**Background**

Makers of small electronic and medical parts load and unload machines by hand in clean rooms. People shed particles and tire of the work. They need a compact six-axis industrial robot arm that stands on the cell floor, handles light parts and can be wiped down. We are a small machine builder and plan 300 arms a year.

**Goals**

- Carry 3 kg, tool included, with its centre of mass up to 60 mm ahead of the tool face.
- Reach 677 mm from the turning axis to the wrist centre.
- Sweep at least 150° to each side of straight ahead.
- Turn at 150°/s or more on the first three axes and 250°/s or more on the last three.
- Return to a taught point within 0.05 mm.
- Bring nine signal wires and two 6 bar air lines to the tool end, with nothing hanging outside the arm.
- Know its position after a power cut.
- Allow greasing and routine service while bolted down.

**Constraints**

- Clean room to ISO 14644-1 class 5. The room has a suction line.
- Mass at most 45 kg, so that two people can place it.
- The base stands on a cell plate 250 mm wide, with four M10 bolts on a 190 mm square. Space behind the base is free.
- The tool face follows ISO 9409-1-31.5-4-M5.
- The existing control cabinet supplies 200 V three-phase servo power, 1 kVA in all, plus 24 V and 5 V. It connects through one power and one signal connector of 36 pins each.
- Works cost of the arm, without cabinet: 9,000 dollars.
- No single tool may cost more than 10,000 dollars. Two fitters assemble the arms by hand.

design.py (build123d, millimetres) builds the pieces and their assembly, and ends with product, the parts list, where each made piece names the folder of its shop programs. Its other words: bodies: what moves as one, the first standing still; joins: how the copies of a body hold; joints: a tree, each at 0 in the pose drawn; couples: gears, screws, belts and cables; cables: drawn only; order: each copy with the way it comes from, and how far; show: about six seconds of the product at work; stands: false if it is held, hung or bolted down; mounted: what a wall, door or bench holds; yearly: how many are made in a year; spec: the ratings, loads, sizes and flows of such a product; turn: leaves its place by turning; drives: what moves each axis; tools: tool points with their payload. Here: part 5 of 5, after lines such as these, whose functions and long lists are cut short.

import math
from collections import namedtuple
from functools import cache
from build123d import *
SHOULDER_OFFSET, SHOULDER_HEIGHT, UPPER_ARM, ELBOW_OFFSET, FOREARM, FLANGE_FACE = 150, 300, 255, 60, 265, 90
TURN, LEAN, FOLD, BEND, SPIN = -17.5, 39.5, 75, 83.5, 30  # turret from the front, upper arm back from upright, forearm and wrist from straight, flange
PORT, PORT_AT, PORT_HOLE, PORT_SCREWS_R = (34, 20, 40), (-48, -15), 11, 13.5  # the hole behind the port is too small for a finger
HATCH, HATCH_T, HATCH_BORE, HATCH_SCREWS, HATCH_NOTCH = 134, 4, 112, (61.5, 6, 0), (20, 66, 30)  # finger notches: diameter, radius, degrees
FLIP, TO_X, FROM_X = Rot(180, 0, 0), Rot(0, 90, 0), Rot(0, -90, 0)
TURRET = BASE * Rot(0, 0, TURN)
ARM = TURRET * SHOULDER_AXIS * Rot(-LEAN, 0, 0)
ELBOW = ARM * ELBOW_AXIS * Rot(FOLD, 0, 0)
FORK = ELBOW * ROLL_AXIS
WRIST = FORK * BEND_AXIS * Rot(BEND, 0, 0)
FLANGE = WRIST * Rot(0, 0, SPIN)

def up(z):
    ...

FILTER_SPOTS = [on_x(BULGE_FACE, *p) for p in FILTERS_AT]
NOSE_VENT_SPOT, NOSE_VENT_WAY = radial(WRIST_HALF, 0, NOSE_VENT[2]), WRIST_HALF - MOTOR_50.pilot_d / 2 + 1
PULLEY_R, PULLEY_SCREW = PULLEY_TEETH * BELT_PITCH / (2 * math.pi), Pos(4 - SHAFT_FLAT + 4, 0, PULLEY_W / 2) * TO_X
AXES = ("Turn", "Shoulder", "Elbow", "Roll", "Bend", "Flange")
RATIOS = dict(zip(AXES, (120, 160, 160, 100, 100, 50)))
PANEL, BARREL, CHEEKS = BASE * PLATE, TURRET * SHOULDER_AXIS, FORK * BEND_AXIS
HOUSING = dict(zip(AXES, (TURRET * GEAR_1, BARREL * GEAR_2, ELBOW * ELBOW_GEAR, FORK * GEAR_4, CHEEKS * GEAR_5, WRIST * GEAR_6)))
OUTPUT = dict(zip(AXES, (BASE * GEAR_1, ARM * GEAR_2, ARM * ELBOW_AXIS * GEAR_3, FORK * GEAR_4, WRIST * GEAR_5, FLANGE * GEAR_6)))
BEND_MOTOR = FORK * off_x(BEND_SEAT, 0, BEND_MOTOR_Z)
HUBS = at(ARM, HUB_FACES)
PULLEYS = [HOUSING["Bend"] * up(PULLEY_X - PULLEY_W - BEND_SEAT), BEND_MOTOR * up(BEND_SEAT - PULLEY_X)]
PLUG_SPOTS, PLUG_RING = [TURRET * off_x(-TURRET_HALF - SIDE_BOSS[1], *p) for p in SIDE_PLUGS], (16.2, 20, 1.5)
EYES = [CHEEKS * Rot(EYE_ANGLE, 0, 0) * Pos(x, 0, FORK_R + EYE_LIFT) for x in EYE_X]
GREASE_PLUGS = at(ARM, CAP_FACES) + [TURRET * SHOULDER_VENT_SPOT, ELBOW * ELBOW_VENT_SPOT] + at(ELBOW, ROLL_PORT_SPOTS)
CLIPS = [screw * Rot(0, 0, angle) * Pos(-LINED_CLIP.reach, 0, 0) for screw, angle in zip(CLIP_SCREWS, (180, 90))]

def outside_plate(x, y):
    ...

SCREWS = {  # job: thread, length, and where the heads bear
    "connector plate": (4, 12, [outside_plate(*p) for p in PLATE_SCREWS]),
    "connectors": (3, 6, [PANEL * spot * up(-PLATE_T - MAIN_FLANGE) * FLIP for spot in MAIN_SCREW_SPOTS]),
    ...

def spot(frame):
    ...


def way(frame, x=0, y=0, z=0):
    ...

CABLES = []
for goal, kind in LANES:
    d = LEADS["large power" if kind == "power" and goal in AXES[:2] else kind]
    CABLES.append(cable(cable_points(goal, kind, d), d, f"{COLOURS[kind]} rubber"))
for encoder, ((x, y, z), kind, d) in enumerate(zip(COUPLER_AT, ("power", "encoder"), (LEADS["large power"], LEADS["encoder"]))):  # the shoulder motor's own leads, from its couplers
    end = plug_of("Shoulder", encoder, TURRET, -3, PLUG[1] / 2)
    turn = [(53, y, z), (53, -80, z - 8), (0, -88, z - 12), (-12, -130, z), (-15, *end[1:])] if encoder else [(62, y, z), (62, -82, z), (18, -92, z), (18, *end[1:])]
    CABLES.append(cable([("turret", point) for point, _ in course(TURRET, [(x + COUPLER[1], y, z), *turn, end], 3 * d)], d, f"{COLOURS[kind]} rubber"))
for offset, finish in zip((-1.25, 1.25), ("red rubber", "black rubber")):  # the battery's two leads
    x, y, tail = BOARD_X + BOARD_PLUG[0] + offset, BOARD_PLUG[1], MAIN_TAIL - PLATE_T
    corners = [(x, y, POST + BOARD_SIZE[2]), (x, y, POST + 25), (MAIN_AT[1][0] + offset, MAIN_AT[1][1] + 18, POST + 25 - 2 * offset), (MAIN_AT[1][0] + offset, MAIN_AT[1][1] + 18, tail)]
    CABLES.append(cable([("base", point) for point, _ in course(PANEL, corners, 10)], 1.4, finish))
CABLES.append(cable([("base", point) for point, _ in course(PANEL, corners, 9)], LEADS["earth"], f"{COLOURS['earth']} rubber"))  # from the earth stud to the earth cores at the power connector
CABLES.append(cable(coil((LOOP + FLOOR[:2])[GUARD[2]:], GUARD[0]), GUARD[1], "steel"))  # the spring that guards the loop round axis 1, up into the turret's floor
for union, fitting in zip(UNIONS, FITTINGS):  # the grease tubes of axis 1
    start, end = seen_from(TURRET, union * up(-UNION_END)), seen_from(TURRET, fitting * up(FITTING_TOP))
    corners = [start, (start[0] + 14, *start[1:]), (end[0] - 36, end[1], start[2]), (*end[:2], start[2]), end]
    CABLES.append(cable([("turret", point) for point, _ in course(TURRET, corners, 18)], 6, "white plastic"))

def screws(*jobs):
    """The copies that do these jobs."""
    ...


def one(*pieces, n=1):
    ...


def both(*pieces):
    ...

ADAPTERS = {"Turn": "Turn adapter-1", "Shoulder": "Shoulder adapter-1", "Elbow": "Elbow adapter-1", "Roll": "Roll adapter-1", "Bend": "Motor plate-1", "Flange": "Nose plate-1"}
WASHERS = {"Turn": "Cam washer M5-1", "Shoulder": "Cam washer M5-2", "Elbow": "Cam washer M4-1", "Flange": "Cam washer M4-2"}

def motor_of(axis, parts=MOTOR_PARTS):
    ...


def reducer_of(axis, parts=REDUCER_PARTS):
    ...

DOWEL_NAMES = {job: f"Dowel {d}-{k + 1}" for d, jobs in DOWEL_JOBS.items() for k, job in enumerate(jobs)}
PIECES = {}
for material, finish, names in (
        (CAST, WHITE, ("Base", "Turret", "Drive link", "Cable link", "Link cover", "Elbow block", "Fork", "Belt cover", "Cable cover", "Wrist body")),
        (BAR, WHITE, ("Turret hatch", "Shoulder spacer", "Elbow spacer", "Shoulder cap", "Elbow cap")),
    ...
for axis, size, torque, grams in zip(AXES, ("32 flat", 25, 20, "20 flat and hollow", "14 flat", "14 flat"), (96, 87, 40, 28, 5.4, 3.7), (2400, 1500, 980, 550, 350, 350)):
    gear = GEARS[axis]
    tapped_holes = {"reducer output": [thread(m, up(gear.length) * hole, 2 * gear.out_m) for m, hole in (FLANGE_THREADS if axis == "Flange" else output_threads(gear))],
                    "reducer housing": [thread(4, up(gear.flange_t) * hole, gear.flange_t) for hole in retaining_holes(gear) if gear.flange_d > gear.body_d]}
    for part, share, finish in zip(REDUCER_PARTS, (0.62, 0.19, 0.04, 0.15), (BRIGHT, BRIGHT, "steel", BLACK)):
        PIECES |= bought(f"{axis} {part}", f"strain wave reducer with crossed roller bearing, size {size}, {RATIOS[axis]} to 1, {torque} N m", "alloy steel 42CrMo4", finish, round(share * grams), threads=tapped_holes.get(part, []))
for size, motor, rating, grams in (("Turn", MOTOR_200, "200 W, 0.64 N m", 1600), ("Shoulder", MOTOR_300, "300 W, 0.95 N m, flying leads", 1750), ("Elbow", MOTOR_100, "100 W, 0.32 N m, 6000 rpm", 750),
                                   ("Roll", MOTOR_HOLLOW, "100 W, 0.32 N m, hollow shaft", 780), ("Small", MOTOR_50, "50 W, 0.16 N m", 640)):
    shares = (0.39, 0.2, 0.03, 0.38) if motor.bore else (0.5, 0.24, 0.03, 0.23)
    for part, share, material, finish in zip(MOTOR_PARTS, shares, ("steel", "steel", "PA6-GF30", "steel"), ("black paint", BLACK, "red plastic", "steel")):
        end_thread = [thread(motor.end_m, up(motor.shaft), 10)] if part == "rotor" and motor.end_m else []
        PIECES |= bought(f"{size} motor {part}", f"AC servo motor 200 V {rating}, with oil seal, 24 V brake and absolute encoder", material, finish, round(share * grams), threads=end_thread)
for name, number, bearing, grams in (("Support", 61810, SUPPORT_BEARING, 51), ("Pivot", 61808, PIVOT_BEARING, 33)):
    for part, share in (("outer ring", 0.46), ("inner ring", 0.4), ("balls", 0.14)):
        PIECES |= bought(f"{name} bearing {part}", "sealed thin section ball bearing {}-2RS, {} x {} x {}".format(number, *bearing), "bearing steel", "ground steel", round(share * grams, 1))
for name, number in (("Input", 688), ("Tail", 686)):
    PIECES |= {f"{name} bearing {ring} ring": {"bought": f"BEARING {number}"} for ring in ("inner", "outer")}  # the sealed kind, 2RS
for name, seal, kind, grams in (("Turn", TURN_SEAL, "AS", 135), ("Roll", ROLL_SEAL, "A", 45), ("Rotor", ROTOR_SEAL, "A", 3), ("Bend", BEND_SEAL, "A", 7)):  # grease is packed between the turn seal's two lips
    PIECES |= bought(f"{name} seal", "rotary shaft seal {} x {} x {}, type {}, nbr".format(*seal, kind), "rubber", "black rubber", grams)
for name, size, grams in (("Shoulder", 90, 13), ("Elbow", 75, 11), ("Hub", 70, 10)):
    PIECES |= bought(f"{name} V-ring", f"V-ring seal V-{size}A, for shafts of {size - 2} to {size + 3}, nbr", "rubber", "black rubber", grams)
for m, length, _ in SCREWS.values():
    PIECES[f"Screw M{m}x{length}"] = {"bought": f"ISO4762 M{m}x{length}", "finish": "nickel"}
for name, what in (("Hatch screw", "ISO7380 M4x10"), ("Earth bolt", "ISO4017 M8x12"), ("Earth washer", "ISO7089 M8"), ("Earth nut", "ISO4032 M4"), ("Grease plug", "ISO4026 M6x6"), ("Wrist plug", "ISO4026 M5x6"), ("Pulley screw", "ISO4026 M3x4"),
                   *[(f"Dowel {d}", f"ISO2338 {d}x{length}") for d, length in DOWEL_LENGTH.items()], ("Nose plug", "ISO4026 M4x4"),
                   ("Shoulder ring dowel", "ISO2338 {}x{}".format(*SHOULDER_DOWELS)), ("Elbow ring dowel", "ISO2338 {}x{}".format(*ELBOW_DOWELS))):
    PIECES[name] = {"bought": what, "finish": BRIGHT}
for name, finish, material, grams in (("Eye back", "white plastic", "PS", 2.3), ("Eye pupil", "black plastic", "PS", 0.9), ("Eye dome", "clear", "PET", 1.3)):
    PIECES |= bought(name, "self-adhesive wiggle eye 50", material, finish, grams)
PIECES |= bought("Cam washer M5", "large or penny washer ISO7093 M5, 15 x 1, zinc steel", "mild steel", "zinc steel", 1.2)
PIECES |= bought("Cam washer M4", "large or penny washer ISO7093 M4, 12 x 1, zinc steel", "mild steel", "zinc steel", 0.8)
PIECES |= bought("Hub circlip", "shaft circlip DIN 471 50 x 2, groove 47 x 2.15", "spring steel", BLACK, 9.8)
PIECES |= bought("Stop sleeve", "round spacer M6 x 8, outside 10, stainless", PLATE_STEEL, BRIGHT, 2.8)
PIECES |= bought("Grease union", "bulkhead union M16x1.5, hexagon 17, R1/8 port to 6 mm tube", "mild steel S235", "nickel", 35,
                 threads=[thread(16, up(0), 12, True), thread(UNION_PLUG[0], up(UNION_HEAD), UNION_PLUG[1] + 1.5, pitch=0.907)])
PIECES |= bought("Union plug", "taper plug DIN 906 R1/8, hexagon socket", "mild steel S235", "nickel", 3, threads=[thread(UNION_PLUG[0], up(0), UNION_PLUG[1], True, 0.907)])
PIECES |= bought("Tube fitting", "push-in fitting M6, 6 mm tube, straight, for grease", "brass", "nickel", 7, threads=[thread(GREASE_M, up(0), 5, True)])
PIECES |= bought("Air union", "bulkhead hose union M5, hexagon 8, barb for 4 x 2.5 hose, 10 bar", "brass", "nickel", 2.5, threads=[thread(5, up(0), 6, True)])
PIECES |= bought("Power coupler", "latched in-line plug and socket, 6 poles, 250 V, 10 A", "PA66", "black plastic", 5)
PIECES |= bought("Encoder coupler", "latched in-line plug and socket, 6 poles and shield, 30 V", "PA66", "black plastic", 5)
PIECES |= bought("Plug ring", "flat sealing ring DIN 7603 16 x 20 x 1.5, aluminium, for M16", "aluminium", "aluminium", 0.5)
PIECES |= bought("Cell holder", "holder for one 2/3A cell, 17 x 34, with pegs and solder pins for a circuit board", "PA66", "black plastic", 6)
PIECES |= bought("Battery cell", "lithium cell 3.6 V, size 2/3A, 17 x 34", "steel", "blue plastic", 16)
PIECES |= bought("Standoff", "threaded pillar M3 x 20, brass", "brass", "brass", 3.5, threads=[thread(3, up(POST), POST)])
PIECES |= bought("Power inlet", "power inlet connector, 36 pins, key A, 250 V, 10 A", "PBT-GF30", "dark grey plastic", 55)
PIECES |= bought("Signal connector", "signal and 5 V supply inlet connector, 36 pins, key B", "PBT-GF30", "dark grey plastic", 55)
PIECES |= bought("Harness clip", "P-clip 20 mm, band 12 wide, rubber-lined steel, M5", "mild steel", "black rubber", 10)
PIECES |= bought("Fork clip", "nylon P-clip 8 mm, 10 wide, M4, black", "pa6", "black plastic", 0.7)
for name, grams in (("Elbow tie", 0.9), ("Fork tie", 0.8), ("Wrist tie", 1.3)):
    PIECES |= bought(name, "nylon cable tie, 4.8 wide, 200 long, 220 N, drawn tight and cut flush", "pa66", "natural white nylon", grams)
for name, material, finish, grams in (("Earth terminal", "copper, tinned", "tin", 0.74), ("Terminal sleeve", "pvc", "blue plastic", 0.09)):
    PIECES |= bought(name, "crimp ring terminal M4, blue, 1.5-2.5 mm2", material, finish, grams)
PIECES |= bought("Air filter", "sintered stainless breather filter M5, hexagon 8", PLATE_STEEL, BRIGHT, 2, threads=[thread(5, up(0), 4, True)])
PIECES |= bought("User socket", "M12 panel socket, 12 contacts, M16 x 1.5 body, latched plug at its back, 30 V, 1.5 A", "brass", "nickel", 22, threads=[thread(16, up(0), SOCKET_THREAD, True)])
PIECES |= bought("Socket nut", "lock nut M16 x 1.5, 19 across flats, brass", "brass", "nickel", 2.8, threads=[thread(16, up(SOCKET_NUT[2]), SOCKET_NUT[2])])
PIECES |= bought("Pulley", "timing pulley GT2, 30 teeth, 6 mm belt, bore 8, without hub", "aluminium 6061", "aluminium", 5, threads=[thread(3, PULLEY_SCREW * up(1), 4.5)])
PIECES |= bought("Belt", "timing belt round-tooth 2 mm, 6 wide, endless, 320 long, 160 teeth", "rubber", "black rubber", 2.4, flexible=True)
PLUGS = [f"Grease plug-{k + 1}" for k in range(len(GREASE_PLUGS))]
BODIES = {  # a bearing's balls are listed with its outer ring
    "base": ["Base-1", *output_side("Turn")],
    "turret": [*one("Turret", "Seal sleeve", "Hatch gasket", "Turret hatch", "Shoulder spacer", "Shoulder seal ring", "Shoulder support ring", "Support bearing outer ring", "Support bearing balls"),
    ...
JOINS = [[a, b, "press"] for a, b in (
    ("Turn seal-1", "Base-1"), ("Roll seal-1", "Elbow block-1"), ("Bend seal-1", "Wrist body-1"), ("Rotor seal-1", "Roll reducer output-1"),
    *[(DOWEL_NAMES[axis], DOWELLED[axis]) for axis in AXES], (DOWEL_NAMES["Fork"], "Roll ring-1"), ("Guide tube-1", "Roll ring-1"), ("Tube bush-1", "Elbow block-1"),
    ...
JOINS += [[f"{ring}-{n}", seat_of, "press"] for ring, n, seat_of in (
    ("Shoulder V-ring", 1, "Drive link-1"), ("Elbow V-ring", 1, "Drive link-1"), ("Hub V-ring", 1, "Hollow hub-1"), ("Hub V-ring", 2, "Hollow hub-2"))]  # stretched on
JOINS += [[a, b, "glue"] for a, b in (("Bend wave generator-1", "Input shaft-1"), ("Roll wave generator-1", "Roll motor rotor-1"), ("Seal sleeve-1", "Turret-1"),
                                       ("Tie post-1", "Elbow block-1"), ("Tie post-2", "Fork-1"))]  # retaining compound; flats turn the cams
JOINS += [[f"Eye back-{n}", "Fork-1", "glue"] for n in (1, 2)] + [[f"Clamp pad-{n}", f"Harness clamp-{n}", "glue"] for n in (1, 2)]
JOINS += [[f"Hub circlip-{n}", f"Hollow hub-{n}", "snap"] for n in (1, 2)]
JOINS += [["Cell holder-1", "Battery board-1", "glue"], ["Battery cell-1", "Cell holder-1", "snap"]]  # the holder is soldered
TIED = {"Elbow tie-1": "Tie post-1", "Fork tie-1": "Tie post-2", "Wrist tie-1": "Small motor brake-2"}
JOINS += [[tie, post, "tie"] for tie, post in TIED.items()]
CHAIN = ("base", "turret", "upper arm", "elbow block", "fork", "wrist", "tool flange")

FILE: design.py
PIVOTS = ((TURRET, (0, 0, 1)), (ARM, (1, 0, 0)), (ELBOW, (1, 0, 0)), (FORK, (0, 0, 1)), (WRIST, (1, 0, 0)), (FLANGE, (0, 0, 1)))
RANGES = ((-170 - TURN, 170 - TURN), (LEAN - 45, LEAN + 150), (-100 - FOLD, 160 - FOLD), (-165, 165), (-135 - BEND, 135 - BEND), (-350, 350))
RATINGS = ((53, 160, 210), (87, 176, 170), (35, 92, 225), (22, 57, 300), (5.4, 19, 300), (3.7, 12, 420))  # rated and peak N m, degrees a second
JOINTS, COUPLES, DRIVES = [], [], []
for axis, parent, child, (frame, along), span, (rated, peak, speed) in zip(AXES, CHAIN, CHAIN[1:], PIVOTS, RANGES, RATINGS):
    name, rides = axis.lower(), axis in ("Turn", "Elbow")  # these two motors ride on the link that they move
    shaft = "bend input" if axis == "Bend" else f"{name} rotor"
    JOINTS.append({"name": name, "type": "hinge", "on": parent, "moves": child, "at": spot(frame), "axis": way(frame, *along), "range": list(span)})
    JOINTS.append({"name": shaft, "type": "hinge", "on": child if rides else parent, "moves": shaft, "at": spot(HOUSING[axis]), "axis": way(frame, *along)})
    COUPLES.append({"follows": shaft, "drive": name, "ratio": RATIOS[axis] * (1 if rides else -1), "between": reducer_of(axis, ("wave generator", "flexspline")), "unit": True})
    DRIVES.append({"joint": name, "by": motor_of(axis, ("stator", "rotor")), "rated": rated, "peak": peak, "speed": speed, "brake": True})
JOINTS.append({"name": "bend rotor", "type": "hinge", "on": "fork", "moves": "bend rotor", "at": spot(BEND_MOTOR), "axis": way(FORK, x=1)})
COUPLES.append({"follows": "bend rotor", "drive": "bend input", "between": ["Pulley-2", "Pulley-1"], "belt": "Belt-1"})


def put(copies, frame=None, z=1, travel=40):
    """These copies come in along the frame's z, or against it."""
    step = {"put": [copies] if isinstance(copies, str) else copies}
    return step | {"from": way(frame, z=z), "travel": travel} if frame else step


def drive_in(*jobs, travel=None):
    return [put(screws(job), SCREWS[job][2][0], travel=travel or SCREWS[job][1] + 10) for job in jobs]


def group(name, *steps):
    return {"group": name, "steps": list(steps)}


def bench_drive(axis, *between):
    """Motor, adapter and reducer, built on the bench."""
    frame = HOUSING[axis]
    steps = [put(motor_of(axis)), put(ADAPTERS[axis], frame), *drive_in(f"{axis} motor", travel=110), *between, put(reducer_of(axis), frame)]
    steps += drive_in(f"{axis} retaining", travel=110) if f"{axis} retaining" in SCREWS else []
    return steps + cam_steps(axis)


def cam_steps(axis):
    """The wave generator's screw goes in through the output."""
    return [put(WASHERS[axis], HOUSING[axis], travel=50), *drive_in(f"{axis} cam", travel=60)] if axis in WASHERS else []


def press_dowel(axis):
    """Into the bare piece that the reducer's output is later screwed to, with an anvil behind it."""
    return put(DOWEL_NAMES[axis], OUTPUT[axis], -1, 10)


def barrel_steps(axis, n):
    """The drive and its rings at one end of a barrel, the support bearing at the other."""
    frame, hub = HOUSING[axis], HUBS[n - 1]
    return [group(f"{axis} drive", *bench_drive(axis)), put(f"@{axis} drive", frame, travel=150), *drive_in(f"{axis} housing"),
            put(PLUGS[n + 1], GREASE_PLUGS[n + 1], travel=10), put(both(f"{axis} ring dowel"), frame), put(f"{axis} spacer-1", frame), put(f"{axis} seal ring-1", frame), *drive_in(f"{axis} ring"),
            group(f"{axis} support", put(f"{axis} support ring-1"), put([f"Support bearing {part}-{n}" for part in ("outer ring", "inner ring", "balls")], hub),
                  put(f"Hollow hub-{n}", hub, -1), put(f"Hub circlip-{n}", hub), put(f"Hub V-ring-{n}", hub, -1)),
            put(f"@{axis} support", hub, -1), *drive_in(f"{axis} support")]


RIGHT, LEFT = FORK * TO_X, FORK * FROM_X
ORDER = [
    put("Base-1"), press_dowel("Turn"), put("Turn seal-1", TURRET), put("Earth washer-1", TURRET), put("Earth bolt-1", TURRET), put("Stop finger-1", TURRET), *drive_in("stop finger"),
    group("turret", put("Turret-1"), put("Seal sleeve-1", TURRET, -1), put(reducer_of("Turn"), TURRET, -1), *drive_in("Turn housing"),
          group("turn motor", put(motor_of("Turn")), put("Turn adapter-1", TURRET, -1), *drive_in("Turn motor", travel=110), put(both("Tube fitting"), TURRET, travel=110)),
          put("@turn motor", TURRET, travel=180), *drive_in("Turn adapter", travel=150), *cam_steps("Turn"), *drive_in("Turn stop"),
          *[put(both(piece), PLUG_SPOTS[0]) for piece in ("Plug ring", "Grease union", "Union plug")], *barrel_steps("Shoulder", 1)),
    put("@turret", TURRET, travel=60), *drive_in("Turn output", travel=120),
    group("bend drive", put("Input housing-1"), put(one("Input bearing outer ring", "Input bearing inner ring"), RIGHT), put("Input shaft-1", RIGHT), put(reducer_of("Bend"), RIGHT),
          *drive_in("Bend housing"), put(one("Tail bearing outer ring", "Tail bearing inner ring"), RIGHT), put(both("Wrist plug"), LEFT)),
    group("tool flange", put("Tool flange-1"), press_dowel("Flange")),
    group("nose", *bench_drive("Flange", put("Nose ring-1", WRIST)), *drive_in("Flange housing"), put("@tool flange", WRIST), *drive_in("Flange output", "Flange deep"), put("Wrist plug-3", WRIST),
          put("Nose plug-1", WRIST * NOSE_VENT_SPOT, travel=10)),
    group("wrist", put("Wrist body-1"), press_dowel("Bend"), put("Bend seal-1", LEFT), put(one("Pivot bearing outer ring", "Pivot bearing inner ring", "Pivot bearing balls"), RIGHT)),
    group("bend motor", put(motor_of("Bend")), put("Motor plate-1", LEFT), *drive_in("Bend motor", travel=110)),
    group("fork", put("Fork-1"), put("Tie post-2", FORK, -1, 60), put("@wrist", FORK, travel=110), put("@bend drive", LEFT), *drive_in("input housing"), *drive_in("Bend output", travel=110), put("Wrist pivot-1", RIGHT), *drive_in("pivot"),
          put("@nose", WRIST, travel=110), *drive_in("nose"), put("@bend motor", LEFT, travel=110), *drive_in("motor plate"), put(both("Pulley"), LEFT),
          *[put(f"Pulley screw-{k + 1}", place * PULLEY_SCREW, travel=10) for k, place in enumerate(PULLEYS)],
          {"put": ["Belt-1"], "in_place": "wound"},  # laid over both pulleys and tensioned by the motor's plate
          put("Fork clip-1", RIGHT), *drive_in("fork clip")),
    group("roll ring", put("Roll ring-1"), press_dowel("Roll"), put(DOWEL_NAMES["Fork"], FORK), put("Guide tube-1", FORK, -1)),
    group("forearm", *bench_drive("Roll"), *drive_in("Roll housing"), put("Rotor seal-1", FORK), put("@roll ring", FORK, travel=140), *drive_in("Roll output"),
          put("@fork", FORK), *drive_in("fork")),
    group("elbow", put("Elbow block-1"), put("Tie post-1", FORK, -1, 60), put("Tube bush-1", FORK, travel=120), *barrel_steps("Elbow", 2), put("Roll seal-1", FORK), put("@forearm", FORK, travel=120), *drive_in("Roll adapter", travel=130),
          *[put(copy, port, travel=10) for copy, port in zip(PLUGS[4:], GREASE_PLUGS[4:])]),
    group("drive link", put("Drive link-1"), press_dowel("Shoulder"), press_dowel("Elbow"), put(one("Shoulder V-ring", "Elbow V-ring"), LEFT), put([*both("Stop sleeve"), "Stop dog-1"], LEFT), *drive_in("stop dog", "Elbow stops", "link bolt")),
    put("@drive link", RIGHT), *drive_in("Shoulder output"), put("@elbow", LEFT, travel=15) | {"path": [way(LEFT, z=15), way(ARM, z=200)]}, *drive_in("Elbow output"),
    *[put(copy, place, travel=20) for *pair, place in zip(both("Stop buffer"), screws("buffers"), SCREWS["buffers"][2]) for copy in pair],
    put(PLUGS[:2], RIGHT), put(one("Shoulder cap", "Elbow cap"), RIGHT), *drive_in("caps"), put("Cable link-1", LEFT), *drive_in("hubs", travel=50),
    *[step for n in (1, 2) for step in (group(f"clamp {n}", put(f"Harness clamp-{n}"), put(f"Clamp pad-{n}", RIGHT)), put(f"@clamp {n}", LEFT))], *drive_in("clamps"),
    put(one("Earth terminal", "Terminal sleeve", n=2), LEFT), *drive_in("bond"),
    group("turret clip", put("Turret bracket-1"), put("Harness clip-2", CLIPS[1]), *drive_in("turret clip")),
    {"put": ["@turret clip"], "path": [way(TURRET, x=12), way(TURRET, z=29.5), way(TURRET, x=29, y=56), way(TURRET, z=60)]}, *drive_in("turret bracket"),
    *[{"put": [copy], "path": [way(TURRET, y=30), way(TURRET, z=40)]} for copy in one("Encoder coupler", "Power coupler")],
    *[{"put": [tie], "in_place": "tied"} for tie in TIED],  # the harness is threaded and plugged in before this; it is no piece
    group("connector plate", put("Connector plate-1"), put("Suction port-1", PANEL, -1), *drive_in("port"), put([*one("Power inlet", "Signal connector", "User socket"), *both("Air union")], PANEL, -1), *drive_in("connectors", "earth stud"),
          *[put(copy, PANEL) for copy in ("Earth nut-1", one("Earth terminal", "Terminal sleeve"), "Earth nut-2")],
          put([*both("Standoff"), "Socket nut-1"], PANEL), *drive_in("posts"), group("battery board", put("Battery board-1"), put("Cell holder-1", PANEL)),
          put("@battery board", PANEL), *drive_in("board"), put("Battery cell-1", PANEL),
          put("Base bracket-1", PANEL), *drive_in("base bracket"), put("Harness clip-1", CLIPS[0]), *drive_in("base clip")),
    put("Plate gasket-1", PANEL, -1), put("@connector plate", PANEL, -1, 100), *drive_in("connector plate"),
    put("Hatch gasket-1", TURRET, travel=10), put("Turret hatch-1", TURRET, travel=10), put([f"Hatch screw-{k + 1}" for k in range(HATCH_SCREWS[1])], TURRET, travel=15),
    put("Link gasket-1", LEFT), put("Link cover-1", LEFT), *drive_in("link cover"),
    put("Elbow gasket-1", FORK, -1), put("Elbow cover-1", FORK, -1), *drive_in("elbow cover"),
    put("Wrist gasket-1", WRIST, -1), put("Wrist cover-1", WRIST, -1), *drive_in("wrist cover"),
    put("Fork gasket-1", LEFT), put("Belt cover-1", LEFT), *drive_in("belt cover"),
    group("cable cover", put("Cable cover-1"), put(["User socket-2", "Air union-3", "Air union-4"], FORK), put(both("Air filter"), RIGHT)), put("Fork gasket-2", RIGHT), put("@cable cover", RIGHT), *drive_in("cable cover"),
    *[put(one("Eye back", "Eye pupil", "Eye dome", n=k + 1), eye) for k, eye in enumerate(EYES)],
]

product = {
    "name": "Six-axis clean-room robot arm",
    "yearly": 300,
    "pieces": PIECES,
    "bodies": BODIES,
    "joins": JOINS,
    "joints": JOINTS,
    "couples": COUPLES,
    "drives": DRIVES,
    "tools": [{"on": "Tool flange-1", "at": spot(FLANGE * up(FLANGE_FACE)), "payload_kg": 3}],
    "cables": CABLES,
    "order": ORDER,
    "show": [
        {"move": {"turn": -50, "shoulder": 75, "elbow": 15, "bend": -29, "flange": -180}, "seconds": 1.4},
        {"move": {"turn": -50, "shoulder": 45, "elbow": 0, "bend": 15, "flange": -180}, "seconds": 0.7},
        {"move": {"turn": 30, "shoulder": 45, "elbow": -30, "roll": 90, "bend": -30, "flange": 0}, "seconds": 1.1},
        {"move": {"turn": 85, "shoulder": 85, "elbow": -5, "roll": 0, "bend": -19, "flange": 180}, "seconds": 1.2},
        {"move": {"turn": 0, "shoulder": 0, "elbow": 0, "roll": 0, "bend": 0, "flange": 0}, "seconds": 1.6},
    ],
    "stands": False,
    "mounted": ["Base-1"],
    "spec": {"grams": 39000, "volts": 200, "watts": 800, "mates": [["Tool flange-1", "PCD 31.5"], ["Base-1", "holes 190"]],
             # The room's vacuum line draws air in at the fork's filters, along the harness and out at the base, so that no dust leaves the arm.
             "flows": [{"of": "air", "bar": 0.02, "in": spot(FORK * FILTER_SPOTS[0] * up(2)), "out": spot(outside_plate(*PORT_AT) * up(PORT[2] - 5)), "bore": 2}]},
}
